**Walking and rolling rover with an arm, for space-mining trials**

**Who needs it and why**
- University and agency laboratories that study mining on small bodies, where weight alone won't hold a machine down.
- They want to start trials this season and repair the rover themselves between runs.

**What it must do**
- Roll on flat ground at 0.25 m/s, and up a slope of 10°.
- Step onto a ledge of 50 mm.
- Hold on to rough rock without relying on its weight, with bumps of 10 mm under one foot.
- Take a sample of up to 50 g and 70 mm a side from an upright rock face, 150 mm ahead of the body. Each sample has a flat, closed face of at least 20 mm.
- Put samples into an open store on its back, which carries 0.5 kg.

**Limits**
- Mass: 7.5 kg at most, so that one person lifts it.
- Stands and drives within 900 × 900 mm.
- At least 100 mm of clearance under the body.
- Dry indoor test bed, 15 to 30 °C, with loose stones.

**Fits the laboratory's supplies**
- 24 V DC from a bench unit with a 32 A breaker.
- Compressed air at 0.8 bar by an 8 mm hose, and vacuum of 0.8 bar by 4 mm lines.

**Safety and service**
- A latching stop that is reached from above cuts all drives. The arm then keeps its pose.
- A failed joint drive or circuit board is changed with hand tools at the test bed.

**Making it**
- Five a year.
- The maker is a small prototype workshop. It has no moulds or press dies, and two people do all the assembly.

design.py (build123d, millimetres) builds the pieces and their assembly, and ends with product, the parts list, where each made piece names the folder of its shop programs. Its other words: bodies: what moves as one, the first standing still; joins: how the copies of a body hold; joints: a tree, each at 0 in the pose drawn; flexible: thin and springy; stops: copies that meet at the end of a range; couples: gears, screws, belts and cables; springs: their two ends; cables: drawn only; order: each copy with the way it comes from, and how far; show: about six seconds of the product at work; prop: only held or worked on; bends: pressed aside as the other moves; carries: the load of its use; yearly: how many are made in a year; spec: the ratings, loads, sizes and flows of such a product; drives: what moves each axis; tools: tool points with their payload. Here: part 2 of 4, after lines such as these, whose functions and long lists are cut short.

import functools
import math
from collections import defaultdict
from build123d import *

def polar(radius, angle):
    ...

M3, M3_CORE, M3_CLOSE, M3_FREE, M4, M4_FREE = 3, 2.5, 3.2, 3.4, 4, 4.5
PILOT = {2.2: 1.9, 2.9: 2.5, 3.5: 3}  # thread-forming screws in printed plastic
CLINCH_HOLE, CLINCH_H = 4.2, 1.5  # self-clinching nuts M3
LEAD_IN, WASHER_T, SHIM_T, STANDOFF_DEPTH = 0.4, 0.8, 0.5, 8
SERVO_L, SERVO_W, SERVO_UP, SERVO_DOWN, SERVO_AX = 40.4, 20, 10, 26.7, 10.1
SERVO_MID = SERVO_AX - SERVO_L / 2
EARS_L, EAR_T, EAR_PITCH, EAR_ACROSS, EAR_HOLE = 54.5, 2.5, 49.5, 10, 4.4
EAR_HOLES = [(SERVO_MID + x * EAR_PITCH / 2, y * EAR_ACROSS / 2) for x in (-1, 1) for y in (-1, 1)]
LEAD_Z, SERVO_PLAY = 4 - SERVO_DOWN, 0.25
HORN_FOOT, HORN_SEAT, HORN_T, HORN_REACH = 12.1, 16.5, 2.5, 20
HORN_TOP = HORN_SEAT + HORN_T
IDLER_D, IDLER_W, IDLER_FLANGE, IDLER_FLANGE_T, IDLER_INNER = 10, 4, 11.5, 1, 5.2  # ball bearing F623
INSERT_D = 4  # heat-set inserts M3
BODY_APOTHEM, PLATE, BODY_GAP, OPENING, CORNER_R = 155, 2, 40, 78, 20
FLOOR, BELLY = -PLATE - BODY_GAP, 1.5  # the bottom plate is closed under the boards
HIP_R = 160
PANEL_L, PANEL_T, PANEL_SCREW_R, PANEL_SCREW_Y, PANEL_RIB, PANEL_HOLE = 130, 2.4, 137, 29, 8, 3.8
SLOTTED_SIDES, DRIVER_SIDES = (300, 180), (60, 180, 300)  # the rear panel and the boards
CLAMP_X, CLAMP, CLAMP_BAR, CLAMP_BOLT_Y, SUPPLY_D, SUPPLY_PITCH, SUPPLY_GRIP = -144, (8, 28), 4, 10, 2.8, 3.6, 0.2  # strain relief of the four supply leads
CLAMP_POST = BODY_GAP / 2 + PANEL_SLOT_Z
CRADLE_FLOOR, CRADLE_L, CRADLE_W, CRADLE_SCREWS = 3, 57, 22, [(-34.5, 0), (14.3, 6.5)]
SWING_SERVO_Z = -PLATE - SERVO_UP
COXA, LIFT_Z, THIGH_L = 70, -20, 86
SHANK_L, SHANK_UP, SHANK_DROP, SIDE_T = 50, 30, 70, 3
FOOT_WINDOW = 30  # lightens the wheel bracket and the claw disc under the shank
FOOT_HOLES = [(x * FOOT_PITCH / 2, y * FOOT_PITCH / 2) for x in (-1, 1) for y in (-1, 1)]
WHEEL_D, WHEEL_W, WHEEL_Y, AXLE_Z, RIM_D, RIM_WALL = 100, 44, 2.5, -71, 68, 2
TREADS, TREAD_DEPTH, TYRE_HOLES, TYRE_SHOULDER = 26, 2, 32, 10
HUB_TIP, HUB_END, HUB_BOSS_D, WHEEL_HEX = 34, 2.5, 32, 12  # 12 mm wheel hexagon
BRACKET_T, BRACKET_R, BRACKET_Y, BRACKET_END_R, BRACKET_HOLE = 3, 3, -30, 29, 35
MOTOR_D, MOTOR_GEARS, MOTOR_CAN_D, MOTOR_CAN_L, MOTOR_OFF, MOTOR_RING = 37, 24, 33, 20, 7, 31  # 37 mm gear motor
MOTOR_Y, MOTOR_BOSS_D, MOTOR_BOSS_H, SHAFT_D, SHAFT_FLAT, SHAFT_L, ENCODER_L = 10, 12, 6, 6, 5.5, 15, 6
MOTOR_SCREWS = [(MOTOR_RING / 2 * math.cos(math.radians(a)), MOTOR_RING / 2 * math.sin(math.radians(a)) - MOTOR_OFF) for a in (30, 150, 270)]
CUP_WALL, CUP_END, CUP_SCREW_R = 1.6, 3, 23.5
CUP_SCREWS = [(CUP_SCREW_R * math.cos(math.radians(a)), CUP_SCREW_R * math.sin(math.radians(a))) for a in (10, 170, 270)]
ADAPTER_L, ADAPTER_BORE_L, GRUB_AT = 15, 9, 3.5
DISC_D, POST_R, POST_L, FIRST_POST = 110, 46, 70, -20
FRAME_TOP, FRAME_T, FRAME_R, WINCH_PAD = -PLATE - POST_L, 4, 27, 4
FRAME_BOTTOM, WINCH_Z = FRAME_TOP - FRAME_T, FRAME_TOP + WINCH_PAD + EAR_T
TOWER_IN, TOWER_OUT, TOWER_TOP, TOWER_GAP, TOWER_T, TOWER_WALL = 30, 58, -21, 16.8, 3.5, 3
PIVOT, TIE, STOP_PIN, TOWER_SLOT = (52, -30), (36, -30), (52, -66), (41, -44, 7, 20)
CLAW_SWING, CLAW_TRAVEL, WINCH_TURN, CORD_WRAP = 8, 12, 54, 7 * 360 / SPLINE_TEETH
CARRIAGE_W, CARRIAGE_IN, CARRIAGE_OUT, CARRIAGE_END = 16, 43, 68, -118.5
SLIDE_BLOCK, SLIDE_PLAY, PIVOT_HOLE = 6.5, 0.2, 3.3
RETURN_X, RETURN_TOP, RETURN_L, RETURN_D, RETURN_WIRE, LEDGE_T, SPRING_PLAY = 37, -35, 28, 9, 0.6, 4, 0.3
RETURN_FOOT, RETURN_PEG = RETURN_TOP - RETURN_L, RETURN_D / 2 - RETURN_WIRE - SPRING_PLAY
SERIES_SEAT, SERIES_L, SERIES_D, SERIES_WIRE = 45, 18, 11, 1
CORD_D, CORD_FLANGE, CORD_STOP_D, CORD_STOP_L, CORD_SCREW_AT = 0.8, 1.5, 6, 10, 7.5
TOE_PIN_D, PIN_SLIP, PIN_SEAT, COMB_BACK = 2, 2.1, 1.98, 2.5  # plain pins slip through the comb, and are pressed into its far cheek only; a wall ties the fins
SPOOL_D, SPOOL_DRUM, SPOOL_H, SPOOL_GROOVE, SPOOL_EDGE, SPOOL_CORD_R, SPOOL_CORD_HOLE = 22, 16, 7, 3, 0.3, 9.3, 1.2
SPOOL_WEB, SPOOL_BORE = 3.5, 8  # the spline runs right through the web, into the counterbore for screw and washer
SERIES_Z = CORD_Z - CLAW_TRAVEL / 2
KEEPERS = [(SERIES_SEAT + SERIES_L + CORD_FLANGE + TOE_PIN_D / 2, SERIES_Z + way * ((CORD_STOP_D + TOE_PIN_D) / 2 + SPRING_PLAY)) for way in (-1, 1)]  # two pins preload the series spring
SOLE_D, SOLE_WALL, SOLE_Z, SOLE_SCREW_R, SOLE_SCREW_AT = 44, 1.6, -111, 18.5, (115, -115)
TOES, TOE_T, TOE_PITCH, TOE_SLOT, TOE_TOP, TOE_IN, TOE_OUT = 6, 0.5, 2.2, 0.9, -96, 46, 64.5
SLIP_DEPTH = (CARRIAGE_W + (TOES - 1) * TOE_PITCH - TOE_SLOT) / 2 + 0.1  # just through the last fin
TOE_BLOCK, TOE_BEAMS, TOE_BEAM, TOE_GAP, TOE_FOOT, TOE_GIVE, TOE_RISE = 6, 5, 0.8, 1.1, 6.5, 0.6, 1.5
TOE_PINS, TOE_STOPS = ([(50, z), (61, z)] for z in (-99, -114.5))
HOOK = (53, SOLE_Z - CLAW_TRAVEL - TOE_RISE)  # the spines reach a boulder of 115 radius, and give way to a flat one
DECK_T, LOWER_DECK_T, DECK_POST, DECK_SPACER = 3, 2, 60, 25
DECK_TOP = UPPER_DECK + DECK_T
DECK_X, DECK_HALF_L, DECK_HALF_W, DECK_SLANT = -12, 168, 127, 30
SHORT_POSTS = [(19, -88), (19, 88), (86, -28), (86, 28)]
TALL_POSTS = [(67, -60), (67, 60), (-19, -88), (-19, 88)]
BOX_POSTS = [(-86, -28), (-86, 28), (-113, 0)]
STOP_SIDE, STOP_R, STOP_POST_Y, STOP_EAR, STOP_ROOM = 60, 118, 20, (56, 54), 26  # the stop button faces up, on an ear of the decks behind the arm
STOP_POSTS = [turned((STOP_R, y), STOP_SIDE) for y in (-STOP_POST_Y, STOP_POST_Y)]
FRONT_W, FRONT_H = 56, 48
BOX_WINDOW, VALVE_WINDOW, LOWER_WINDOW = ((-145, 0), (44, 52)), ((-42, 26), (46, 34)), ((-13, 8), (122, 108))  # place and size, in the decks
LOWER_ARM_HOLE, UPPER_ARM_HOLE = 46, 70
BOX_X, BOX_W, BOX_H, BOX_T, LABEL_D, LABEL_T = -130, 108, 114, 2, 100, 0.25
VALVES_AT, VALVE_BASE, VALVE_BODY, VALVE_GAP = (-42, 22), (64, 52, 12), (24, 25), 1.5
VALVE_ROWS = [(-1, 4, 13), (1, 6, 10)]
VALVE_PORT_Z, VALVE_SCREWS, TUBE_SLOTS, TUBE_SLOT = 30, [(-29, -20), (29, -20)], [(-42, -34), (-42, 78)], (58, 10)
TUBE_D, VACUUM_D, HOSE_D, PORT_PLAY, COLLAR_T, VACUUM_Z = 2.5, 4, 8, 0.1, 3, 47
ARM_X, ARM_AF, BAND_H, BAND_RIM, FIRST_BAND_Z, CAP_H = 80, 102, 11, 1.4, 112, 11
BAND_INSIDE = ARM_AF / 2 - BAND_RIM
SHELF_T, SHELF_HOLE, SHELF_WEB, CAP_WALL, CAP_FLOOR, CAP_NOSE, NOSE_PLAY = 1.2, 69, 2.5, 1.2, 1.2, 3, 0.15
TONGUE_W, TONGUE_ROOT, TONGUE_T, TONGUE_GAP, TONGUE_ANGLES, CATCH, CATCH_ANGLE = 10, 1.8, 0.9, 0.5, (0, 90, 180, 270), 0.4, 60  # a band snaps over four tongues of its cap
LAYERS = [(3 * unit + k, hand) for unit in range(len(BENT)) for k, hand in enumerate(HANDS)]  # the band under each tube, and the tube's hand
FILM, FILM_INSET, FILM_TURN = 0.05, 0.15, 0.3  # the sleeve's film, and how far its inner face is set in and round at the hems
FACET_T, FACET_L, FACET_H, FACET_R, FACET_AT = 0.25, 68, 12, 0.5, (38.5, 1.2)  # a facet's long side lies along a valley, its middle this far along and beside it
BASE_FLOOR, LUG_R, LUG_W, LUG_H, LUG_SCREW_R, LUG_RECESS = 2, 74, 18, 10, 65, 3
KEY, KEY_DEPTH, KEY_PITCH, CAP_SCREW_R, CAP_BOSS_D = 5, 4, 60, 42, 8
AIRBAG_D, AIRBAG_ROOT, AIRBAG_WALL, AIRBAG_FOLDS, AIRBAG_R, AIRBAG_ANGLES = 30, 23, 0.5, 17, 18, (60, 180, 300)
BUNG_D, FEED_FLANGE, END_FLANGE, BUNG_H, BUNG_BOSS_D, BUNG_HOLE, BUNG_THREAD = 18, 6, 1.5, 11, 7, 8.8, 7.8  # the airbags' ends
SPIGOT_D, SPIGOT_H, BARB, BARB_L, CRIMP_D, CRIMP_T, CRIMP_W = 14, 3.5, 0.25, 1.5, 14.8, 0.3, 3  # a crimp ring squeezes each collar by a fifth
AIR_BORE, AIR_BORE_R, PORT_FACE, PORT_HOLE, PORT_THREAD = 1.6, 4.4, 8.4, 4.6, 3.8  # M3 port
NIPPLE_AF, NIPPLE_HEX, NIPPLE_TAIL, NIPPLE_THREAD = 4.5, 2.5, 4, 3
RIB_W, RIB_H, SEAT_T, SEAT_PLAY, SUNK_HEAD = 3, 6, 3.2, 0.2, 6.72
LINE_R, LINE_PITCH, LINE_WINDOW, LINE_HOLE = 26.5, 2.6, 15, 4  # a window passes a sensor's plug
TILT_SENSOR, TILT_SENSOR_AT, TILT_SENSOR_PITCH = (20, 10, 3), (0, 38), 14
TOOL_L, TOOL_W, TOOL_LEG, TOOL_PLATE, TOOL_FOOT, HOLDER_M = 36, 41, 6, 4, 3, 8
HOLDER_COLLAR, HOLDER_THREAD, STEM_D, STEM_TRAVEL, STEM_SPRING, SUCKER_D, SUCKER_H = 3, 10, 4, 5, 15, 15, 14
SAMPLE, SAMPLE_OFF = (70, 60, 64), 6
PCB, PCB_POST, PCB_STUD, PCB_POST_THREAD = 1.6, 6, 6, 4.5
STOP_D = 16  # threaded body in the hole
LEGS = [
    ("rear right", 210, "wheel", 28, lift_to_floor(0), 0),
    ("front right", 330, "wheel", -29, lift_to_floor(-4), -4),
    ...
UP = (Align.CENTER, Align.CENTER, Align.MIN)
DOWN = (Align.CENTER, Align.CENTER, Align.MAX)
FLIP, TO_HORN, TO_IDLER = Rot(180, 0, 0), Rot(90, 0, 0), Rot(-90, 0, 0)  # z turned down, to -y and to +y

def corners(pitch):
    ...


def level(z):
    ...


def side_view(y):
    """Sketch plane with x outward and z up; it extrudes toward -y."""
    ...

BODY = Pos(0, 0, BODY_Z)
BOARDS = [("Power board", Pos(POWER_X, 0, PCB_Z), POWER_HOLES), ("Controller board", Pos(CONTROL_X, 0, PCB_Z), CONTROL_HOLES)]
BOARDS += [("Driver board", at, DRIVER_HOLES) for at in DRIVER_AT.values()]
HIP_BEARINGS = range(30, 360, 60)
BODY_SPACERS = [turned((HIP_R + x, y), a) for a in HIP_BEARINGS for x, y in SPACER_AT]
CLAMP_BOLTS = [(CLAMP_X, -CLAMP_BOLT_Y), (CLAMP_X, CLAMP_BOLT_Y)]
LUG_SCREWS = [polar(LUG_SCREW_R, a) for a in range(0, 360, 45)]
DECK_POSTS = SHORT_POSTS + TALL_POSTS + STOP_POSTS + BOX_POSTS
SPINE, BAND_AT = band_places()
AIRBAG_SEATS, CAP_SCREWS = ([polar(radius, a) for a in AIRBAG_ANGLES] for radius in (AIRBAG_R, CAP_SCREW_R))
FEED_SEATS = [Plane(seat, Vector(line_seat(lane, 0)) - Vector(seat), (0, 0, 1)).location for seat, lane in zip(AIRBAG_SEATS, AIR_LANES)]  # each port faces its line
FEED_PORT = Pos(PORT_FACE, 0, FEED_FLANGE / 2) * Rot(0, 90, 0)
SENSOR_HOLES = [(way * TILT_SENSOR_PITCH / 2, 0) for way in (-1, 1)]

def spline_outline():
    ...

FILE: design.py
# ---------------------------------------------------------------- wheel unit
def make_wheel_bracket():
    centre, inner = AXLE_Z + MOTOR_OFF, BRACKET_Y + BRACKET_T
    with BuildPart() as bracket:
        with BuildSketch(Plane.YZ) as section:
            Polygon((SHANK_L / 2, 0), (BRACKET_Y, 0), (BRACKET_Y, centre), (inner, centre), (inner, -BRACKET_T), (SHANK_L / 2, -BRACKET_T), align=None)
            fillet(section.vertices().sort_by_distance((inner, -BRACKET_T, 0))[0], BRACKET_R)
            fillet(section.vertices().sort_by_distance((BRACKET_Y, 0, 0))[0], BRACKET_R + BRACKET_T)
        extrude(amount=SHANK_L / 2, both=True)
        with BuildSketch(side_view(inner)):
            with Locations((0, centre)):
                Circle(BRACKET_END_R)
        extrude(amount=BRACKET_T)
        with BuildSketch(side_view(inner)):
            with Locations((0, centre)):
                Circle(BRACKET_HOLE / 2)
                with Locations(*CUP_SCREWS):
                    Circle(M3_CLOSE / 2)
        extrude(amount=BRACKET_T, mode=Mode.SUBTRACT)
        with Locations(*FOOT_HOLES):
            Hole(M3 / 2, BRACKET_T)
        Hole(FOOT_WINDOW / 2, BRACKET_T)
    return bracket.part


def make_motor_cup():
    """Holds the gear motor inside the hub; the axle is z, the motor's face is on z = 0."""
    deep, bore, pilot = MOTOR_Y - BRACKET_Y - BRACKET_T, MOTOR_D + 0.5, MOTOR_BOSS_D + 0.3
    ribs = [(x, -y - MOTOR_OFF) for x, y in CUP_SCREWS]
    with BuildPart() as cup:
        with BuildSketch(level(-deep)):
            with Locations((0, -MOTOR_OFF)):
                Circle(bore / 2 + CUP_WALL)
            with Locations(*ribs):
                Circle(3.8)
        extrude(amount=deep + CUP_END)
        with Locations((0, -MOTOR_OFF, 0)):
            Cylinder(bore / 2, deep, align=DOWN, mode=Mode.SUBTRACT)
        with Locations((0, -MOTOR_OFF, -deep)):
            Cone(bore / 2 + LEAD_IN, bore / 2, LEAD_IN, align=UP, mode=Mode.SUBTRACT)
        with Locations((0, 0, CUP_END)):
            Hole(pilot / 2, CUP_END)
            with Locations(*MOTOR_SCREWS):
                Hole(M3_FREE / 2, CUP_END)
        Cone(pilot / 2 + LEAD_IN, pilot / 2, LEAD_IN, align=UP, mode=Mode.SUBTRACT)
        with Locations(*[(x, y, -deep) for x, y in ribs]):
            Cylinder(PILOT[2.9] / 2, 9, align=UP, mode=Mode.SUBTRACT)
    return cup.part


def make_gear_motor():
    with BuildPart() as motor:
        with Locations((0, -MOTOR_OFF, 0)):
            Cylinder(MOTOR_D / 2, MOTOR_GEARS, align=DOWN)
            Cylinder(MOTOR_CAN_D / 2, MOTOR_GEARS + MOTOR_CAN_L, align=DOWN)
            Cylinder(12, MOTOR_GEARS + MOTOR_CAN_L + ENCODER_L, align=DOWN)  # encoder cap
        Cylinder(MOTOR_BOSS_D / 2, MOTOR_BOSS_H, align=UP)
        with Locations((0, 0, MOTOR_BOSS_H)):
            Hole(SHAFT_D / 2 + 0.03, 12)
        with Locations(*MOTOR_SCREWS):
            Hole(M3 / 2, 4)
    return motor.part


def make_gear_motor_shaft():
    with BuildPart() as shaft:
        with Locations((0, 0, SHAFT_L)):
            Cylinder(SHAFT_D / 2, SHAFT_L + 5.9, align=DOWN)
        with Locations((0, SHAFT_FLAT, SHAFT_L)):
            Box(SHAFT_D, SHAFT_D, SHAFT_L - MOTOR_BOSS_H - 1, align=DOWN, mode=Mode.SUBTRACT)
    return shaft.part


def make_wheel_adapter():
    with BuildPart() as adapter:
        with BuildSketch():
            RegularPolygon(WHEEL_HEX / 2, 6, major_radius=False)
        extrude(amount=ADAPTER_L)
        Cylinder(SHAFT_D / 2 + 0.02, ADAPTER_BORE_L, align=UP, mode=Mode.SUBTRACT)
        Hole(M4 / 2)
        with Locations(Location((0, WHEEL_HEX / 2, GRUB_AT), (-90, 0, 0))):
            Hole(M3 / 2, WHEEL_HEX / 2)
    return adapter.part


def make_hub():
    """Dished wheel hub about z, measured from the leg's middle plane."""
    rim, boss, back, face = RIM_D / 2, HUB_BOSS_D / 2, WHEEL_Y - WHEEL_W / 2, WHEEL_Y + WHEEL_W / 2
    socket = HUB_TIP - HUB_END - 8
    with BuildPart() as hub:
        with BuildSketch(Plane.XZ) as section:
            Polygon((rim - RIM_WALL, back), (rim - LEAD_IN, back), (rim, back + 1), (rim, face), (rim + 1, face), (rim + 1, face + 1), (rim - 3, face + 1), (rim - 5, face),
                    (boss + 3, face + 1), (boss, face + 4), (boss - 1, HUB_TIP), (0, HUB_TIP), (0, socket), (boss - 1, socket), (boss + 2, face - 1.5), (rim - RIM_WALL, face - 2.5), align=None)
            fillet(section.vertices().sort_by_distance((boss - 1, HUB_TIP, 0))[0], 4)
            fillet(section.vertices().sort_by_distance((boss + 3, face + 1, 0))[0], 3)
        revolve(axis=Axis.Z)
        with BuildSketch(level(socket)):
            RegularPolygon(WHEEL_HEX / 2 + 0.1, 6, major_radius=False)
        extrude(amount=HUB_TIP - HUB_END - socket, mode=Mode.SUBTRACT)
        with Locations((0, 0, socket)):
            Cone(WHEEL_HEX / 2 + 1.2, WHEEL_HEX / 2, 1.2, align=UP, mode=Mode.SUBTRACT)
        with Locations((0, 0, HUB_TIP)):
            Hole(M4_FREE / 2)
    return hub.part


def make_tyre():
    """Rubber tyre with a chevron tread and a ring of holes in each wall."""
    outer, half, floor = WHEEL_D / 2, WHEEL_W / 2, WHEEL_D / 2 - TREAD_DEPTH
    with BuildPart(mode=Mode.PRIVATE) as groove:
        with BuildSketch(Plane.YZ.offset(RIM_D / 2)):
            Polygon((-10, 1), (-7.5, 1), (0.5, 12), (4.5, 25), (1.5, 25), (-2, 13), align=None)
        extrude(amount=outer - RIM_D / 2 + 1)
        with BuildSketch(Plane.XZ):
            Polygon((0, 0), (floor, 0), (floor, half - 8), (floor - 11, half + 4), (0, half + 4), align=None)
        revolve(axis=Axis.Z, mode=Mode.SUBTRACT)
    left, right = groove.part, mirror(groove.part, Plane.XY)
    with BuildPart() as tyre:
        Cylinder(outer, WHEEL_W)
        fillet(tyre.edges().filter_by(GeomType.CIRCLE), TYRE_SHOULDER)
        Hole(RIM_D / 2)
        with BuildSketch(level(-half), level(half)):
            with PolarLocations(RIM_D / 2 + 3.2, TYRE_HOLES):
                Circle(1.3)
        extrude(amount=8, both=True, mode=Mode.SUBTRACT)
        add([Rot(0, 0, (k + step) * 360 / TREADS) * cut for k in range(TREADS) for step, cut in ((0, left), (0.5, right))], mode=Mode.SUBTRACT)
    return tyre.part


# ---------------------------------------------------------------- claw unit; a post stands on +x, a tower on -x
POST_ANGLES, TOWER_ANGLES = (0, 120, 240), (60, 180, 300)


def make_claw_disc():
    with BuildPart() as disc:
        with BuildSketch():
            Circle(DISC_D / 2)
            Circle(FOOT_WINDOW / 2, mode=Mode.SUBTRACT)
            with Locations(*FOOT_HOLES):
                Circle(CLINCH_HOLE / 2, mode=Mode.SUBTRACT)
            with PolarLocations(POST_R, 3, FIRST_POST):
                Circle(M4_FREE / 2, mode=Mode.SUBTRACT)
        extrude(amount=PLATE)
    return disc.part


def claw_tower():
    """Two slotted cheeks and the rib that the return spring bears on; it stands on +x."""
    half, middle = TOWER_GAP / 2 + TOWER_T, (TOWER_IN + TOWER_OUT) / 2
    with BuildPart(mode=Mode.PRIVATE) as tower:
        with BuildSketch(side_view(half)) as cheek:
            with Locations((middle, FRAME_BOTTOM)):
                Rectangle(TOWER_OUT - TOWER_IN, TOWER_TOP - FRAME_BOTTOM, align=(Align.CENTER, Align.MIN))
            fillet(cheek.vertices().group_by(Axis.Y)[-1], 6)
            with Locations(TOWER_SLOT[:2]):
                RectangleRounded(*TOWER_SLOT[2:], 1, mode=Mode.SUBTRACT)
        extrude(amount=2 * half)
        with Locations((TOWER_IN + TOWER_WALL, 0, FRAME_BOTTOM)):
            Box(TOWER_OUT, TOWER_GAP, POST_L, align=(Align.MIN, Align.CENTER, Align.MIN), mode=Mode.SUBTRACT)
        with Locations((TOWER_IN, 0, FRAME_TOP)):  # the spring and its ledge swing through the wall
            Box(2 * TOWER_WALL, RETURN_D + 1, RETURN_TOP - FRAME_TOP, align=UP, mode=Mode.SUBTRACT)
        with BuildSketch(side_view(half), side_view(TOWER_T - half)):  # gussets onto the frame
            with Locations((TOWER_IN, FRAME_TOP)):
                Polygon((-9, 0), (0, 0), (0, 14), align=None)
        extrude(amount=TOWER_T)
        with BuildSketch(side_view(half)):  # a rib between the cheeks takes the tie screw
            with Locations((TOWER_IN, RETURN_TOP)):
                Rectangle(RETURN_X + RETURN_D / 2 - TOWER_IN, TIE[1] + M3 - RETURN_TOP, align=Align.MIN)
        extrude(amount=2 * half)
        with Locations((RETURN_X, 0, RETURN_TOP)):
            Cone(RETURN_PEG - 1, RETURN_PEG, 2.5, align=DOWN)  # centres the return spring
        with BuildSketch(side_view(half)):
            with Locations(PIVOT, STOP_PIN):
                Circle(M3_CLOSE / 2)
            with Locations(TIE):
                Circle(PILOT[2.9] / 2)
        extrude(amount=2 * half, mode=Mode.SUBTRACT)
        with BuildSketch(side_view(half)):
            with Locations(TIE):
                Circle(M3_CLOSE / 2)
        extrude(amount=TOWER_T, mode=Mode.SUBTRACT)
    return tower.part


def make_claw_frame():
    tower = claw_tower()
    with BuildPart() as frame:
        with BuildSketch(level(FRAME_BOTTOM)):
            Circle(FRAME_R)
            with PolarLocations(POST_R / 2, 3):
                SlotCenterToCenter(POST_R, 14)
            with PolarLocations(TOWER_IN / 2 + 1, 3, 60):
                Rectangle(TOWER_IN + 2, TOWER_GAP + 2 * TOWER_T)
            with Locations((-SERVO_MID, 0)):
                RectangleRounded(CRADLE_L, SERVO_W + 8, 3)
        extrude(amount=FRAME_T)
        with BuildSketch(level(FRAME_TOP)):  # pads under the winch servo's ears
            with Locations((-SERVO_MID, 0)):
                RectangleRounded(CRADLE_L, SERVO_W - 2, 2)
        extrude(amount=WINCH_PAD)
        with Locations((-SERVO_MID, 0, FRAME_BOTTOM)):
            Box(SERVO_L + 2 * SERVO_PLAY, SERVO_W + 2 * SERVO_PLAY, FRAME_T + WINCH_PAD, align=UP, mode=Mode.SUBTRACT)
        with PolarLocations(0, 3, 60):
            add(tower)
        with Locations(*[(-x, y, FRAME_TOP + WINCH_PAD) for x, y in EAR_HOLES]):
            Hole(PILOT[3.5] / 2, FRAME_T + WINCH_PAD)
        with Locations(*[(*polar(POST_R, a), FRAME_TOP) for a in POST_ANGLES]):
            Hole(M4_FREE / 2, FRAME_T)
        with Locations(*[(*polar(SOLE_SCREW_R, a), FRAME_TOP) for a in SOLE_SCREW_AT]):
            Hole(M3_CLOSE / 2, FRAME_T)
    return frame.part


def make_sole():
    """Takes the robot's weight and shields the spool; the cords leave by three notches."""
    high = FRAME_BOTTOM - SOLE_Z
    with BuildPart() as sole:
        Cylinder(SOLE_D / 2, high, align=UP)
        chamfer(sole.edges().group_by(Axis.Z)[0], 1.5)
        with BuildSketch(level(3)) as room:
            Circle(SOLE_D / 2 - SOLE_WALL)
            with Locations(*[Rot(0, 0, a) * Pos(SOLE_SCREW_R + 3, 0) for a in SOLE_SCREW_AT]):
                SlotCenterToCenter(6, 7, mode=Mode.SUBTRACT)
            fillet([v for v in room.vertices() if abs(math.hypot(v.X, v.Y) - SOLE_D / 2 + SOLE_WALL) < 0.01 and v.X < 0], 0.8)
        extrude(amount=high, mode=Mode.SUBTRACT)
        with Locations(*[(*polar(SOLE_SCREW_R, a), high) for a in SOLE_SCREW_AT]):
            Hole(PILOT[2.9] / 2, 11)
        with BuildSketch(level(high)):
            with PolarLocations(SOLE_D / 2 - 1, 3, TOWER_ANGLES[0] + 15):
                Rectangle(6, 7)
        extrude(amount=SERIES_Z - FRAME_BOTTOM, mode=Mode.SUBTRACT)
    return sole.part


def make_spool():
    """Winds the three cords; its web is broached through to the servo's 25-tooth spline."""
    flange = (SPOOL_H - SPOOL_GROOVE) / 2
    with BuildPart() as spool:
        Cylinder(SPOOL_D / 2, SPOOL_H, align=UP)
        chamfer(spool.edges().filter_by(GeomType.CIRCLE), SPOOL_EDGE)
        with BuildSketch(level(flange)):
            Circle(SPOOL_D / 2 + 1)
            Circle(SPOOL_DRUM / 2, mode=Mode.SUBTRACT)
        extrude(amount=SPOOL_GROOVE, mode=Mode.SUBTRACT)
        with BuildSketch():
            Polygon(*spline_outline(), align=None)
        extrude(amount=SPOOL_WEB, mode=Mode.SUBTRACT)
        with Locations((0, 0, SPOOL_H)):
            Hole(SPOOL_BORE / 2, SPOOL_H - SPOOL_WEB)
        with PolarLocations(SPOOL_CORD_R, 3):
            Hole(SPOOL_CORD_HOLE / 2)
    return spool.part


def make_slide_block():
    """Turns on a tower's pivot screw, and the carriage slides on it."""
    with BuildPart() as block:
        Box(SLIDE_BLOCK, SLIDE_BLOCK, CARRIAGE_W)
        chamfer(block.edges(), LEAD_IN)
        Hole(PIVOT_HOLE / 2)
    return block.part


def make_cord_stop():
    """Its set screw stands outside the carriage, so that the cord is set to length or renewed in place, and slips under an overload."""
    with BuildPart() as stop:
        Cylinder(SERIES_D / 2, CORD_FLANGE, align=UP)
        Cylinder(CORD_STOP_D / 2, CORD_STOP_L, align=UP)
        Hole(CORD_D / 2 + 0.1)
        with Locations(Location((-CORD_STOP_D / 2, 0, CORD_SCREW_AT), (0, -90, 0))):
            Hole(M3 / 2, (CORD_STOP_D + CORD_D) / 2)
    return stop.part


def make_carriage():
    """Hangs in a tower at the foot of its travel, guided by slide block and stop screw, and carries a stack of toes in a comb."""
    (x, z), half, neck, waist = PIVOT, CARRIAGE_W / 2, TOWER_OUT - PIVOT[0], TOWER_OUT + 4
    pin, sweep = M3 + 0.05, (z - STOP_PIN[1]) * math.sin(math.radians(CLAW_SWING))
    with BuildPart() as carriage:
        with BuildSketch(side_view(half)):
            Polygon((CARRIAGE_IN, CARRIAGE_END), (CARRIAGE_OUT - 4, CARRIAGE_END), (CARRIAGE_OUT, CARRIAGE_END + 4), (CARRIAGE_OUT, SERIES_Z + 8), (waist, SERIES_Z + 14), (waist, STOP_PIN[1] + 4),
                    (x + neck, STOP_PIN[1] + 10), (x + neck, z + neck - 2), (x + neck - 2, z + neck), (CARRIAGE_IN + 2, z + neck), (CARRIAGE_IN, z + neck - 2), align=None)
            with Locations((x, z - CLAW_TRAVEL / 2)):  # the slide block meets each end of this window
                Rectangle(SLIDE_BLOCK + 2 * SLIDE_PLAY, SLIDE_BLOCK + CLAW_TRAVEL, mode=Mode.SUBTRACT)
            with Locations((x + sweep / 2, STOP_PIN[1] - CLAW_TRAVEL / 2)):  # the stop screw meets each side of this one
                Rectangle(sweep + pin, CLAW_TRAVEL + pin + 1, mode=Mode.SUBTRACT)
            with Locations(*TOE_PINS, *TOE_STOPS, *KEEPERS):
                Circle(PIN_SEAT / 2, mode=Mode.SUBTRACT)
        extrude(amount=CARRIAGE_W)
        with BuildSketch(side_view(half)):
            with Locations(*TOE_PINS, *TOE_STOPS):
                Circle(PIN_SLIP / 2)
        extrude(amount=SLIP_DEPTH, mode=Mode.SUBTRACT)
        with Locations((CARRIAGE_IN, 0, RETURN_FOOT)):
            Box(CARRIAGE_IN - RETURN_X + RETURN_D / 2, RETURN_D, LEDGE_T, align=(Align.MAX, Align.CENTER, Align.MAX))
        with Locations((RETURN_X, 0, RETURN_FOOT)):
            Cone(RETURN_PEG, RETURN_PEG - 1, 2.5, align=UP)
        with Locations(Location((CARRIAGE_OUT, 0, SERIES_Z), (0, 90, 0))):
            CounterBoreHole(1, SERIES_D / 2 + SPRING_PLAY, CARRIAGE_OUT - SERIES_SEAT)
        with BuildSketch(level(TOE_TOP + 0.2)):
            with Locations((CARRIAGE_OUT, 0)):
                with GridLocations(0, TOE_PITCH, 1, TOES):
                    Rectangle(2 * (CARRIAGE_OUT - CARRIAGE_IN - COMB_BACK), TOE_SLOT)
        extrude(amount=CARRIAGE_END - TOE_TOP - 1, mode=Mode.SUBTRACT)
    return carriage.part


def make_toe():
    """A pinned block, a folded flexure and a foot with a spine that points inward.
    Two pins in the foot's windows end the flexure's travel and carry the grip."""
    long, first = TOE_OUT - TOE_IN, TOE_TOP - TOE_BLOCK
    heel, hole = first - TOE_BEAMS * (TOE_GAP + TOE_BEAM) - TOE_GAP - TOE_FOOT, TOE_PIN_D + 0.2
    with BuildPart() as toe:
        with BuildSketch():
            Polygon((TOE_IN, TOE_TOP), (TOE_IN, heel), (HOOK[0] + 2, heel), HOOK, (HOOK[0] + 7, heel), (TOE_OUT, heel), (TOE_OUT, TOE_TOP), align=None)
            for k in range(TOE_BEAMS + 1):
                with Locations(((TOE_IN + TOE_OUT) / 2 + (-1) ** k * (long / 2 + TOE_BEAM), first - TOE_GAP / 2 - k * (TOE_GAP + TOE_BEAM))):
                    SlotOverall(2 * long, TOE_GAP, mode=Mode.SUBTRACT)
            with Locations(*TOE_PINS):
                Circle(hole / 2, mode=Mode.SUBTRACT)
            with Locations(*[(x - TOE_GIVE / 2, z - TOE_RISE / 2) for x, z in TOE_STOPS]):
                RectangleRounded(hole + TOE_GIVE, hole + TOE_RISE, TOE_PIN_D / 2, mode=Mode.SUBTRACT)
        extrude(amount=TOE_T)
    return toe.part


# ---------------------------------------------------------------- decks, box and valves
def make_deck(upper=False):
    reach = DECK_HALF_W / math.tan(math.radians(DECK_SLANT))
    with BuildPart() as deck:
        with BuildSketch() as outline:
            with Locations((DECK_X, 0)):
                Polygon((reach, 0), (0, DECK_HALF_W), (-reach, 0), (0, -DECK_HALF_W), align=None)
                Rectangle(2 * DECK_HALF_L, 2 * DECK_HALF_W + 1, mode=Mode.INTERSECT)
            fillet(outline.vertices().filter_by_position(Axis.X, DECK_X - 1, DECK_X + 1), 60)
            fillet(outline.vertices().group_by(Axis.X)[0], 25)
            with Locations(Rot(0, 0, STOP_SIDE) * Pos(STOP_R, 0)):
                with Locations((STOP_POST_Y - STOP_EAR[0] / 2, 0)):
                    RectangleRounded(*STOP_EAR, 12)
                Circle(STOP_D / 2 + 0.15 if upper else STOP_ROOM / 2, mode=Mode.SUBTRACT)
            if upper:
                with Locations((ARM_X, 0)):
                    Circle(LUG_R)
                    with Locations(*LUG_SCREWS):
                        Circle(M3_FREE / 2, mode=Mode.SUBTRACT)
                with Locations(*[(VALVES_AT[0] + x, VALVES_AT[1] + y) for x, y in VALVE_SCREWS]):
                    Circle(M3_FREE / 2, mode=Mode.SUBTRACT)
            with Locations(*TALL_POSTS, *STOP_POSTS, *BOX_POSTS, *([] if upper else SHORT_POSTS)):
                Circle(M3_FREE / 2, mode=Mode.SUBTRACT)
            with Locations((ARM_X, 0)):
                Circle((UPPER_ARM_HOLE if upper else LOWER_ARM_HOLE) / 2, mode=Mode.SUBTRACT)
            with Locations(*TUBE_SLOTS):
                SlotOverall(*TUBE_SLOT, mode=Mode.SUBTRACT)
            for at, size in (BOX_WINDOW, VALVE_WINDOW if upper else LOWER_WINDOW):
                with Locations(at):
                    RectangleRounded(*size, 8, mode=Mode.SUBTRACT)
        extrude(amount=DECK_T if upper else LOWER_DECK_T)
    return deck.part


def make_pane(wide, high, thick, holes=()):
    with BuildPart() as pane:
        with BuildSketch():
            Rectangle(wide, high)
            for hole in holes:
                with Locations(hole):
                    Circle(M3_FREE / 2, mode=Mode.SUBTRACT)
        extrude(amount=thick)
    return pane.part


def make_deck_front():
    return make_pane(FRONT_W, FRONT_H, DECK_T)

def make_box_floor():
    return make_pane(BOX_W - 2 * BOX_T, BOX_W - 2 * BOX_T, BOX_T, [(x - BOX_X, y) for x, y in BOX_POSTS])


def make_box_side():
    return make_pane(BOX_W, BOX_H, BOX_T)


def make_box_end():
    return make_pane(BOX_W - 2 * BOX_T, BOX_H, BOX_T)


def make_box_disc():
    with BuildPart() as disc:
        Cylinder(LABEL_D / 2, LABEL_T, align=UP)
    return disc.part


VALVE_PLACES = [(way, (k - (count - 1) / 2) * pitch) for way, count, pitch in VALVE_ROWS for k in range(count)]
VALVE_OUTLETS = [Location((x, way * (VALVE_BASE[1] / 2 + 8), VALVE_PORT_Z), (-90 * way, 0, 0)) for way, x in VALVE_PLACES]
VACUUM_PORTS = [Location((0, way * 10, VACUUM_Z), (-90 * way, 0, 0)) for way in (-1, 1)]
PRESSURE_PORT = Location((VALVE_BASE[0] / 2 + 7, VALVE_BASE[1] / 2, 9), (-90, 0, 0))


def make_valve_island():
    """Ten regulating valves in two rows on one manifold, with push-in ports."""
    with BuildPart() as island:
        Box(*VALVE_BASE, align=UP)
        for way, count, pitch in VALVE_ROWS:
            with Locations((0, way * (VALVE_BASE[1] - VALVE_BODY[0]) / 2, VALVE_BASE[2])):
                with GridLocations(pitch, 0, count, 1):
                    Box(pitch - VALVE_GAP, *VALVE_BODY, align=UP)
        with Locations((0, 0, VALVE_BASE[2])):
            Cylinder(4, VACUUM_Z - VALVE_BASE[2] + 4, align=UP)
        for ports, tube in ((VALVE_OUTLETS, TUBE_D), (VACUUM_PORTS, VACUUM_D)):
            with Locations(*ports):
                Cylinder(4.5, 9, align=DOWN)
                Hole((tube + PORT_PLAY) / 2, 6)
        with Locations(PRESSURE_PORT):
            Cylinder(7.5, 20, align=DOWN)
            Hole((HOSE_D + PORT_PLAY) / 2, 12)
        with Locations(*[(x, y, VALVE_BASE[2]) for x, y in VALVE_SCREWS]):
            Hole(M3_FREE / 2)
    return island.part


# ---------------------------------------------------------------- arm
def octagon_loft(rows):
    """A solid through octagons, each given by its height and its distance from axis to flat."""
    with BuildPart(mode=Mode.PRIVATE) as solid:
        for z, apothem in rows:
            with BuildSketch(level(z)):
                RegularPolygon(apothem, 8, major_radius=False, rotation=22.5)
        loft(ruled=True)
    return solid.part


def make_band():
    """A hoop; the tubes' hems are glued on its shelf, or a cap's tongues catch in one of its grooves.
    Inside the shelf, a ring on eight spokes keeps the airbags from bowing out."""
    groove, flank = (BAND_H - CAP_NOSE) / 2, CATCH + 0.05
    with BuildPart() as band:
        with BuildSketch():
            RegularPolygon(ARM_AF / 2, 8, major_radius=False, rotation=22.5)
            RegularPolygon(BAND_INSIDE, 8, major_radius=False, rotation=22.5, mode=Mode.SUBTRACT)
        extrude(amount=BAND_H / 2, both=True)
        for way in (-1, 1):
            add(octagon_loft(sorted((way * z, BAND_INSIDE + deep) for z, deep in ((groove - flank, 0), (groove, flank), (groove + flank / math.tan(math.radians(CATCH_ANGLE)), 0)))), mode=Mode.SUBTRACT)
        with BuildSketch():
            RegularPolygon(BAND_INSIDE, 8, major_radius=False, rotation=22.5)
            RegularPolygon(BAND_INSIDE - SHELF_WEB, 8, major_radius=False, rotation=22.5, mode=Mode.SUBTRACT)
            with PolarLocations(BAND_INSIDE / 2, 8):
                Rectangle(BAND_INSIDE, SHELF_WEB)
            Circle(SHELF_HOLE / 2 + SHELF_WEB)
            Circle(SHELF_HOLE / 2, mode=Mode.SUBTRACT)
        extrude(amount=SHELF_T / 2, both=True)
    return band.part


def snap_tongue(high):
    """Stands on a cap's floor, inside the wall on +x; its barb leads in at 45 degrees, and its steeper flank lets go at about 20 N, so that a band is peeled off by hand."""
    face, tip, crest = ARM_AF / 2 - CAP_WALL - TONGUE_GAP, BAND_INSIDE + CATCH, high + CAP_NOSE / 2
    with BuildPart(mode=Mode.PRIVATE) as tongue:
        with BuildSketch(Plane.XZ):
            Polygon((face - TONGUE_ROOT, 0), (face, 0), (face, crest - (tip - face) / math.tan(math.radians(CATCH_ANGLE))), (tip, crest), (tip - 1, crest + 1), (face - TONGUE_T, crest + 1), align=None)
        extrude(amount=TONGUE_W / 2, both=True)
    return tongue.part


def arm_cup(high, floor, feeds, windows=True):
    """An eight-sided cup whose nose snaps into a band. Ribs carry a seat for each airbag's bung, which is screwed on from behind; no air runs in the print.
    Where the bungs are fed, a notch clocks each by its nipple."""
    outer, nose, raised = ARM_AF / 2, BAND_INSIDE - NOSE_PLAY, high - CAP_H
    seat, pocket, tongue = raised + SEAT_T, BUNG_D / 2 + SEAT_PLAY, snap_tongue(high)
    with BuildPart(mode=Mode.PRIVATE) as cup:
        add(octagon_loft([(0, outer), (high, outer)]))
        add(octagon_loft([(high, nose), (high + CAP_NOSE - LEAD_IN, nose), (high + CAP_NOSE, nose - LEAD_IN)]))
        add(octagon_loft([(floor, outer - CAP_WALL), (high - 2.8, outer - CAP_WALL), (high - 1, nose - CAP_WALL), (high + CAP_NOSE, nose - CAP_WALL)]), mode=Mode.SUBTRACT)
        for z, reach in ((floor, outer - CAP_WALL), (high, outer)):  # the nose leaves the tongues free
            with BuildSketch(level(z)):
                with Locations(*[Rot(0, 0, a) * Pos(reach, 0) for a in TONGUE_ANGLES]):
                    Rectangle(TONGUE_W, TONGUE_W + 4 * TONGUE_GAP, align=(Align.MAX, Align.CENTER))
            extrude(amount=high + CAP_NOSE, mode=Mode.SUBTRACT)
        with Locations(*[Rot(0, 0, a) for a in TONGUE_ANGLES]):
            add(tongue)
        with BuildSketch():
            with PolarLocations((AIRBAG_R + CAP_SCREW_R) / 2, 3, AIRBAG_ANGLES[0]):
                SlotCenterToCenter(CAP_SCREW_R - AIRBAG_R, RIB_W)
            with PolarLocations(AIRBAG_R / 2, 3):
                Rectangle(RIB_W, AIRBAG_D)
            with Locations(*AIRBAG_SEATS):
                Circle(pocket + CAP_WALL + LEAD_IN)
        extrude(amount=raised + RIB_H)
        with Locations(*[(x, y, raised + RIB_H) for x, y in AIRBAG_SEATS]):
            Cylinder(pocket, RIB_H - SEAT_T, align=DOWN, mode=Mode.SUBTRACT)
            Cone(pocket, pocket + LEAD_IN, LEAD_IN, align=DOWN, mode=Mode.SUBTRACT)
        with Locations(*[Pos(x, y, raised) * FLIP for x, y in AIRBAG_SEATS]):
            CounterSinkHole(M3_FREE / 2, SUNK_HEAD / 2 + SEAT_PLAY, SEAT_T, 90)
            Cylinder(SUNK_HEAD / 2 + SEAT_PLAY, high, align=UP, mode=Mode.SUBTRACT)
        with Locations((0, 0, floor)):
            CounterSinkHole(LINE_HOLE / 2, LINE_HOLE / 2 + LEAD_IN, floor, 90)
            if windows:
                with PolarLocations(LINE_R, 3):
                    Hole(LINE_WINDOW / 2, floor)
        if feeds:
            with Locations(*[at * Pos(pocket, 0, seat) for at in FEED_SEATS]):
                Box(pocket, NIPPLE_AF + 1, RIB_H, align=UP, mode=Mode.SUBTRACT)
    return cup.part


def make_arm_base():
    with BuildPart() as base:
        add(arm_cup(FIRST_BAND_Z - BAND_H / 2 - DECK_TOP, BASE_FLOOR, feeds=True))
        with BuildSketch():
            with PolarLocations((LUG_R + ARM_AF / 2 - 1) / 2, 8):
                Rectangle(LUG_R - ARM_AF / 2 + 1, LUG_W)
        extrude(amount=LUG_H)
        with BuildSketch(level(LUG_H)):
            with Locations(*[Rot(0, 0, a) * Pos(LUG_SCREW_R - 1, 0) for a in range(0, 360, 45) if a % 180]):
                Rectangle(LUG_W - 2, LUG_W - 4)
        extrude(amount=-LUG_RECESS, mode=Mode.SUBTRACT)
        with Locations(*[(x, y, LUG_H) for x, y in LUG_SCREWS]):
            Hole(M3_FREE / 2)
    return base.part


def make_arm_cap(feeds=False, windows=True):
    """Ends a unit and carries its tilt sensor, or begins one and feeds its airbags.
    Four keys and three screws join two caps back to back; the last cap takes the tool frame by the same screws."""
    with BuildPart() as cap:
        add(arm_cup(CAP_H, CAP_FLOOR, feeds, windows))
        if windows:
            with GridLocations(KEY_PITCH, KEY_PITCH, 2, 2):
                Box(KEY + 2 * CAP_WALL, KEY + 2 * CAP_WALL, RIB_H, align=UP)
                Box(KEY, KEY, KEY_DEPTH + 0.4, align=UP, mode=Mode.SUBTRACT)
            chamfer([e for e in cap.edges().group_by(Axis.Z)[0] if abs(e.length - KEY) < 0.01], LEAD_IN)
        with Locations(*CAP_SCREWS):
            Cylinder(CAP_BOSS_D / 2, RIB_H, align=UP)
            Hole((M3_FREE if feeds else INSERT_D) / 2)
        if not feeds:
            with Locations(TILT_SENSOR_AT), Locations(*SENSOR_HOLES):
                Cylinder(2.75, RIB_H, align=UP)
                with Locations((0, 0, RIB_H)):
                    Hole(PILOT[2.2] / 2, RIB_H - CAP_FLOOR / 2)
    return cap.part


def make_cap_key():
    with BuildPart() as key:
        Box(KEY - 0.2, KEY - 0.2, 2 * KEY_DEPTH)
        chamfer(key.edges().filter_by(Axis.Z, reverse=True), LEAD_IN)
    return key.part


# Every tube is laid up alike, straight, on a mandrel: sixteen equal facets are bonded to a seamless sleeve of thin film, which is their hinges.
# The two hands differ only in the way that the facets slant. No crease is set, so a tube bends alike to every side.
def tube_hems(layer):
    """The shelves that a tube stands between, in the frame of the band below."""
    band, hand = LAYERS[layer]
    return Pos(0, 0, SHELF_T / 2), BAND_AT[band].inverse() * BAND_AT[band + 1] * Rot(0, 0, 45 * hand) * Pos(0, 0, -SHELF_T / 2)


def tube_rims(layer, inset=0, turn=0):
    """The corners from which the mountain folds rise, and those at which they end."""
    hand, radius = LAYERS[layer][1], (BAND_INSIDE - SHELF_WEB - inset) / math.cos(math.pi / 8)
    return [[(at * Pos(*polar(radius, hand * (22.5 + 45 * k + way * turn)))).position for k in range(8)] for at, way in zip(tube_hems(layer), (-1, 1))]


def tube_cells(low, high):
    """Sixteen triangles, each from one end of its valley, by its blunt corner, to the other end."""
    return [triangle for k in range(8) for triangle in ((low[k - 1], low[k], high[k]), (high[k], high[k - 1], low[k - 1]))]


def make_tube_sleeve(layer):
    """One length of limp film tubing, as it lies between two bands. The nicks in its hems and its slack along the mountain folds are left off"""
    outer, inner = (Solid(Shell([Face(Wire.make_polygon(outline)) for outline in (*rims, *tube_cells(*rims))])) for rims in (tube_rims(layer), tube_rims(layer, FILM_INSET, FILM_TURN)))
    low, high = tube_hems(layer)
    with BuildPart() as sleeve:
        add(outer)
        with BuildSketch(Plane(low), Plane(high * FLIP)):
            RegularPolygon(BAND_INSIDE - NOSE_PLAY, 8, major_radius=False, rotation=22.5)
        extrude(amount=FILM)
        add(inner, mode=Mode.SUBTRACT)
    return sleeve.part


def make_facet():
    with BuildPart() as facet:
        with BuildSketch() as outline:
            Polygon((-FACET_L / 2, 0), (FACET_L / 2, 0), (0, FACET_H), align=None)
            fillet(outline.vertices(), FACET_R)
        extrude(amount=FACET_T)
    return facet.part


def facet_places(layer):
    """On the outside of each triangle of the sleeve, beside its valley."""
    under = FACET_T if LAYERS[layer][1] > 0 else 0
    return [Plane(start, end - start, (end - start).cross(corner - start)).location * Pos(*FACET_AT, -under) for start, corner, end in tube_cells(*tube_rims(layer))]


def unit_frames(unit):
    """The seats that a unit's bungs stand on, and their middle, which the middle band leads aside without turning it."""
    reach = BAND_H / 2 + CAP_H - SEAT_T
    low, middle, high = SPINE[3 * unit] * Pos(0, 0, -reach), Plane(SPINE[3 * unit + 1]), SPINE[3 * unit + 2] * Pos(0, 0, reach)
    return low, Plane(middle.origin, Plane(low).x_dir + Plane(high).x_dir, middle.z_dir).location, high


def airbag_frames(unit, angle):
    """The two mouths of an airbag, on its bungs' flanges, and its middle."""
    return [at * Pos(*polar(AIRBAG_R, angle), z) for at, z in zip(unit_frames(unit), (FEED_FLANGE, 0, -END_FLANGE))]


def make_airbag(unit, angle):
    """A bellows with a collar at each end, as it lies in its unit."""
    frames = airbag_frames(unit, angle)
    low, middle, high = (Plane(frames[0].inverse() * at) for at in frames)
    spine = Edge.make_spline([low.offset(SPIGOT_H).origin, middle.origin, high.offset(-SPIGOT_H).origin], [low.z_dir, high.z_dir])
    collar, steps = SPIGOT_D / 2 + AIRBAG_WALL, 2 * AIRBAG_FOLDS + 2
    rows = [(low, collar), (low.offset(SPIGOT_H), collar)]
    for k in range(1, steps):
        normal = low.z_dir * (steps - k) + high.z_dir * k
        rows.append((Plane(spine @ (k / steps), low.y_dir.cross(normal), normal), (AIRBAG_ROOT if k % 2 else AIRBAG_D) / 2))
    rows += [(high.offset(-SPIGOT_H), collar), (high, collar)]
    with BuildPart() as airbag:
        for wall, mode in ((0, Mode.ADD), (AIRBAG_WALL, Mode.SUBTRACT)):
            for plane, radius in rows:
                with BuildSketch(plane):
                    Circle(radius - wall)
            loft(ruled=True, mode=mode)
    return airbag.part


def bung_profile(flange):
    """Radius and height, from the foot up: flange, neck for the collar and its crimp ring, barb, and a boss over the blind thread where the barb ends lower."""
    neck, lip, boss = SPIGOT_D / 2, flange + SPIGOT_H, BUNG_BOSS_D / 2
    profile = [(BUNG_D / 2 - LEAD_IN, 0), (BUNG_D / 2, LEAD_IN), (BUNG_D / 2, flange), (neck, flange), (neck, lip), (neck + BARB, lip), (neck + BARB, lip + LEAD_IN), (neck - LEAD_IN, lip + BARB_L)]
    return profile + ([(boss, lip + BARB_L), (boss, BUNG_H - LEAD_IN), (boss - LEAD_IN, BUNG_H)] if lip + BARB_L < BUNG_H else [])


def make_bung(feeds=False):
    """Shuts an end of an airbag. The one that feeds it has a port in its flange, and an air way beside the screw's blind hole."""
    with BuildPart() as bung:
        with BuildSketch(Plane.XZ):
            Polygon((0, 0), *bung_profile(FEED_FLANGE if feeds else END_FLANGE), (0, BUNG_H), align=None)
        revolve(axis=Axis.Z)
        Hole(M3 / 2, BUNG_THREAD)
        Hole(M3_CORE / 2, BUNG_HOLE)
        if feeds:
            with Locations(FEED_PORT):
                Box(BUNG_D, BUNG_D, BUNG_D, align=UP, mode=Mode.SUBTRACT)  # a flat for the gasket
                Hole(M3 / 2, PORT_THREAD)
                Hole(M3_CORE / 2, PORT_HOLE)
            with Locations((AIR_BORE_R, 0, BUNG_H)):
                Hole(AIR_BORE / 2, BUNG_H - FEED_FLANGE / 2)
    return bung.part


def make_nipple():
    """Barb fitting M3 for a 2.5 x 1.6 tube, with a rubber gasket under the hexagon; it is drawn to 0.1 N m."""
    tip = NIPPLE_HEX + NIPPLE_TAIL
    with BuildPart() as nipple:
        with BuildSketch(Plane.XZ):
            Polygon((0, -NIPPLE_THREAD), (M3 / 2, -NIPPLE_THREAD), (M3 / 2, 0), (0.9, 0), (0.9, tip - 2), (1.15, tip - 2), (0.85, tip), (0, tip), align=None)
        revolve(axis=Axis.Z)
        with BuildSketch():
            RegularPolygon(NIPPLE_AF / 2, 6, major_radius=False, rotation=30)
        extrude(amount=NIPPLE_HEX)
        Hole(0.6)
    return nipple.part


def make_tilt_sensor():
    with BuildPart() as sensor:
        with BuildSketch():
            RectangleRounded(*TILT_SENSOR[:2], 1)
            with Locations(*SENSOR_HOLES):
                Circle(1.2, mode=Mode.SUBTRACT)
        extrude(amount=PCB)
        Box(8, 8, TILT_SENSOR[2], align=UP)  # chip and the lead's end, potted
    return sensor.part


def make_tool_frame():
    """Four legs and a plate for the cup holder; its foot has three ears for the top cap's screws."""
    pitch = TOOL_W - TOOL_LEG
    with BuildPart() as frame:
        with BuildSketch():
            Rectangle(TOOL_W, TOOL_W)
            with PolarLocations(CAP_SCREW_R / 2, 3, AIRBAG_ANGLES[0]):
                SlotCenterToCenter(CAP_SCREW_R, CAP_BOSS_D)
            Rectangle(pitch - TOOL_LEG, pitch - TOOL_LEG, mode=Mode.SUBTRACT)
            with Locations(*CAP_SCREWS):
                Circle(M3_FREE / 2, mode=Mode.SUBTRACT)
        extrude(amount=TOOL_FOOT)
        with GridLocations(pitch, pitch, 2, 2):
            Box(TOOL_LEG, TOOL_LEG, TOOL_L, align=UP)
        with Locations((0, 0, TOOL_L)):
            Box(TOOL_W, TOOL_W, TOOL_PLATE, align=DOWN)
            CounterSinkHole(HOLDER_M / 2 + 0.2, HOLDER_M / 2 + 0.2 + LEAD_IN, TOOL_PLATE, 90)
    return frame.part


STEM_HEAD = HOLDER_COLLAR + STEM_SPRING
SUCKER_Z = STEM_HEAD + 8


def make_holder_bush():
    with BuildPart() as bush:
        with BuildSketch():
            RegularPolygon(6, 6, major_radius=False)
        extrude(amount=HOLDER_COLLAR)
        Cylinder(HOLDER_M / 2, HOLDER_THREAD, align=DOWN)
        Hole(STEM_D / 2 + 0.04)
    return bush.part


def make_holder_stem():
    """Hollow stem: a barb for a 2.5 x 1.6 tube behind the bush, a stop under the spring and a head for the cup."""
    back, stop = -HOLDER_THREAD, HOLDER_COLLAR + STEM_TRAVEL
    with BuildPart() as stem:
        with BuildSketch(Plane.XZ):
            Polygon((0.6, back - 8), (0.85, back - 8), (1.15, back - 6), (0.9, back - 6), (0.9, back - 3), (3.2, back - 3), (3.2, back), (STEM_D / 2, back), (STEM_D / 2, stop), (2.8, stop),
                    (2.8, STEM_HEAD), (4.8, STEM_HEAD), (4.8, SUCKER_Z), (2.5, SUCKER_Z), (2.5, SUCKER_Z + 4), (0.6, SUCKER_Z + 4), align=None)
        revolve(axis=Axis.Z)
    return stem.part


def make_holder_spring():
    wire = 0.6
    with BuildPart() as spring:
        with BuildLine() as coil:
            Helix((STEM_SPRING - wire) / 6, STEM_SPRING - wire, 3.7, (0, 0, wire / 2))
        with BuildSketch(Plane(coil.line @ 0, z_dir=coil.line % 0)):
            Circle(wire / 2)
        sweep(is_frenet=True)
    return spring.part


def make_sucker():
    r, h = SUCKER_D / 2, SUCKER_H
    with BuildPart() as sucker:
        with BuildSketch(Plane.XZ):
            Polygon((2.5, 0), (5, 0), (5, 4), (r - 0.5, 6.5), (4.6, 9.5), (r, h - 0.5), (r, h), (r - 1, h), (3.4, 9.5), (r - 2, 6.5), (2.5, 4), align=None)
        revolve(axis=Axis.Z)
    return sucker.part


def make_sample():
    with BuildPart() as sample:
        Box(*SAMPLE, align=UP)
        fillet(sample.edges(), 4)
    return sample.part


# ---------------------------------------------------------------- where each copy stands, and the order of assembly
PLACES, BODIES = defaultdict(list), {"body": []}
ORDER, JOINS, JOINTS, DRIVES, COUPLES, STOPS, SPRINGS, BENDS, CABLES = ([] for _ in range(9))
X, Y, Z = (1, 0, 0), (0, 1, 0), (0, 0, 1)
WHITE, BLACK, ANODISED = "#ecece8 plastic", "#1a1a1c plastic", "#1c1c1e anodised"


def point(frame, *at):
    return [round(v, 3) for v in (frame * Pos(*at)).position]


def heading(frame, way):
    return [round(v, 5) for v in ((frame * Pos(*way)).position - frame.position).normalized()]


def place(piece, body, at):
    PLACES[piece].append(at)
    name = f"{piece}-{len(PLACES[piece])}"
    BODIES.setdefault(body, []).append(name)
    return name


def step(steps, names, frame, way=Z, travel=20):
    steps.append({"put": names, "from": heading(frame, way), "travel": travel} if steps else {"put": names})
    return names


def put(steps, piece, body, *places, way=Z, travel=20):
    """Adds copies in one step; they come from `way` in their own axes."""
    return step(steps, [place(piece, body, at) for at in places], places[0], way, travel)


def put_in_place(steps, piece, body, at, how):
    name = place(piece, body, at)
    steps.append({"put": [name], "in_place": how})
    return name


def fit_group(steps, name, inner, frame, way=Z, travel=60):
    steps.append({"group": name, "steps": inner})
    step(steps, [f"@{name}"], frame, way, travel)


def join(how, host, *names):
    JOINS.extend([name, host, how] for name in names)


def cable(d, finish, *way):
    """Each point of the way: body, frame, place and direction in that frame."""
    CABLES.append({"d": d, "finish": finish, "through": [[body, point(frame, *at), heading(frame, to)] for body, frame, at, to in way]})


def hinge(name, on, moves, frame, axis, span=None, **more):
    JOINTS.append({"name": name, "type": "hinge", "on": on, "moves": moves, "at": point(frame, 0, 0, 0), "axis": heading(frame, axis), **({"range": [round(v, 1) for v in span]} if span else {}), **more})


SERVO_TORQUES = {"Servo": (1.45, 4.4), "Strong servo": (2.3, 6.9)}  # a third of stall in steady use; the strong one lifts, and holds a knee against its wheel's pull


def fit_servo(steps, joint, body, moves, at, turn=0, way=Z, kind="Servo", middle=None):
    case, shell, output = place(f"{kind} case", body, at), place(middle or f"{kind} shell", body, at), place(f"{kind} output", moves, at * Rot(0, 0, turn))
    step(steps, [case, shell, output], at, way, 50)
    rated, peak = SERVO_TORQUES[kind]
    DRIVES.append({"joint": joint, "by": [case, output], "rated": rated, "peak": peak, "speed": 300, "brake": False})


def fit_horn_plate(piece, body, at, nut_x, travel):
    """A hip plate or cheek, with the clinch nut for the horn's screw on its inner face."""
    aside = []
    plate, = put(aside, piece, body, at)
    join("press", plate, *put(aside, "Clinch nut", body, at * Pos(nut_x, 0) * FLIP))
    fit_group(ORDER, f"{body} {piece.lower()}", aside, at, travel=travel)


def fit_horn(kind, body, at, shim=0):
    """The horn goes on from outside, and is screwed to the output and to the driven plate."""
    put(ORDER, f"{kind} horn", body, at)
    put(ORDER, "Screw M3x8", body, at * Pos(0, 0, HORN_TOP))
    if shim:
        put(ORDER, "Washer M3", body, at * Pos(HORN_REACH, 0, HORN_TOP))
    put(ORDER, "Screw M3x6", body, at * Pos(HORN_REACH, 0, HORN_TOP + shim))


def fit_idler(plate, on, moves, face, screw):
    """`face` is the plate's outer face on the axis; the inner ring is clamped, on a washer, to the link before."""
    at = face * Pos(0, 0, IDLER_FLANGE_T - IDLER_W)
    put(ORDER, "Washer M3", on, at * Pos(0, 0, -SHIM_T))
    outer, _ = step(ORDER, [place("Idler outer ring", moves, at), place("Idler inner ring", on, at)], at)
    join("press", plate, outer)
    put(ORDER, screw, on, at * Pos(0, 0, IDLER_W))


def leg_frames(bearing, swing, lift, splay):
    corner = BODY * Rot(0, 0, bearing) * Pos(HIP_R, 0, 0)
    hip = corner * Rot(0, 0, swing)
    thigh = hip * Pos(COXA, 0, LIFT_Z) * Rot(0, -lift, 0)
    return corner, hip, thigh, thigh * Pos(THIGH_L, 0, 0) * Rot(0, lift - splay, 0)


def build_body():
    under = BODY * Pos(0, 0, FLOOR - BELLY)
    bottom, = put(ORDER, "Bottom plate", "body", under)
    join("press", bottom, *put(ORDER, "Clinch nut", "body", *[under * Pos(*polar(HIP_R, a)) * FLIP for a in HIP_BEARINGS]))
    for name, bearing, _, swing, lift, splay in LEGS:
        corner = leg_frames(bearing, swing, lift, splay)[0]
        put(ORDER, "Cradle", "body", corner * Pos(0, 0, FLOOR))
        put(ORDER, "Tapping screw 2.9x9.5", "body", *[corner * Pos(x, y, FLOOR - BELLY) * FLIP for x, y in CRADLE_SCREWS])
        fit_servo(ORDER, f"{name} swing", "body", f"{name} hip", corner * Pos(0, 0, SWING_SERVO_Z), swing)
        put(ORDER, "Tapping screw 3.5x9.5", "body", *[corner * Pos(x, y, SWING_SERVO_Z + EAR_T) for x, y in EAR_HOLES])
    for k, (piece, at, holes) in enumerate(BOARDS):  # four screws from below free a board, which then slides out of an open side
        aside, feet = [], [BODY * at * Pos(x, y) for x, y in corners(holes)]
        put(aside, piece, "body", BODY * at)
        put(aside, "Board standoff", "body", *[foot * FLIP for foot in feet])
        put(aside, "Nut M3", "body", *[foot * Pos(0, 0, PCB) for foot in feet], travel=30)
        fit_group(ORDER, f"board {k + 1}", aside, BODY, travel=45)
        put(ORDER, "Screw M3x5", "body", *[foot * FLIP * Pos(0, 0, PCB_POST + BELLY) for foot in feet])
    jaws = BODY * Pos(CLAMP_X, 0, FLOOR + CLAMP_POST)
    put(ORDER, "Lead clamp post", "body", jaws)
    put(ORDER, "Lead clamp bar", "body", jaws * FLIP, way=(0, 0, -1))
    put(ORDER, "Screw M3x25", "body", *[under * Pos(x, y) * FLIP for x, y in CLAMP_BOLTS], travel=30)
    put(ORDER, "Lock nut M3", "body", *[jaws * Pos(0, y, CLAMP_BAR) for _, y in CLAMP_BOLTS])
    put(ORDER, "Body spacer", "body", *[BODY * Pos(x, y, FLOOR) for x, y in BODY_SPACERS], travel=50)
    put(ORDER, "Screw M3x8", "body", *[under * Pos(x, y) * FLIP for x, y in BODY_SPACERS])
    sides = [BODY * Rot(0, 0, a) * Pos(BODY_APOTHEM, 0, FLOOR + BODY_GAP / 2) for a in SLOTTED_SIDES]
    put(ORDER, "Slotted panel", "body", *sides, travel=50)
    ribs = [at * Pos(PANEL_SCREW_R - BODY_APOTHEM, y, 0) for at in sides for y in (-PANEL_SCREW_Y, PANEL_SCREW_Y)]
    put(ORDER, "Tapping screw 3.5x13", "body", *[at * FLIP * Pos(0, 0, BODY_GAP / 2 + BELLY) for at in ribs])
    aside = []
    put(aside, "Top plate", "body", BODY * Pos(0, 0, -PLATE))
    put(aside, "Deck post", "body", *[BODY * Pos(x, y) for x, y in DECK_POSTS])
    put(aside, "Screw M3x8", "body", *[BODY * Pos(x, y, -PLATE) * FLIP for x, y in DECK_POSTS])
    fit_group(ORDER, "top plate", aside, BODY)
    put(ORDER, "Screw M3x8", "body", *[BODY * Pos(x, y) for x, y in BODY_SPACERS])
    put(ORDER, "Washer M4", "body", *[at * Pos(0, 0, BODY_GAP / 2 + PLATE) for at in ribs])
    put(ORDER, "Tapping screw 3.5x13", "body", *[at * Pos(0, 0, BODY_GAP / 2 + PLATE + WASHER_T) for at in ribs])


def build_wheel(steps, name, foot):
    shank, wheel = f"{name} shank", f"{name} wheel"
    axle = foot * Pos(0, 0, AXLE_Z) * TO_IDLER
    face, aside = axle * Pos(0, 0, MOTOR_Y), []
    put(aside, "Motor cup", shank, face)
    motor, shaft = step(aside, [place("Gear motor", shank, face), place("Gear motor shaft", wheel, face)], face, (0, 0, -1), 70)
    put(aside, "Screw M3x6", shank, *[face * Pos(x, y, CUP_END) for x, y in MOTOR_SCREWS])
    fit_group(steps, f"{name} motor", aside, axle)
    put(steps, "Tapping screw 2.9x9.5", shank, *[foot * Pos(x, BRACKET_Y, AXLE_Z + MOTOR_OFF + z) * TO_HORN for x, z in CUP_SCREWS])
    adapter = axle * Pos(0, 0, HUB_TIP - HUB_END - ADAPTER_L)
    put(steps, "Wheel adapter", wheel, adapter)
    put(steps, "Set screw M3x3", wheel, adapter * Pos(0, SHAFT_FLAT, GRUB_AT) * TO_IDLER)
    aside = []
    hub, = put(aside, "Hub", wheel, axle)
    join("glue", hub, *put(aside, "Tyre", wheel, axle * Pos(0, 0, WHEEL_Y), way=(0, 0, -1), travel=60))
    fit_group(steps, f"{name} wheel", aside, axle, travel=70)
    put(steps, "Screw M4x8", wheel, axle * Pos(0, 0, HUB_TIP))
    hinge(wheel, shank, wheel, axle, Z)
    DRIVES.append({"joint": wheel, "by": [motor, shaft], "rated": 0.5, "peak": 0.9, "speed": 360, "brake": False})  # the peak is at the driver's limit of 2 A
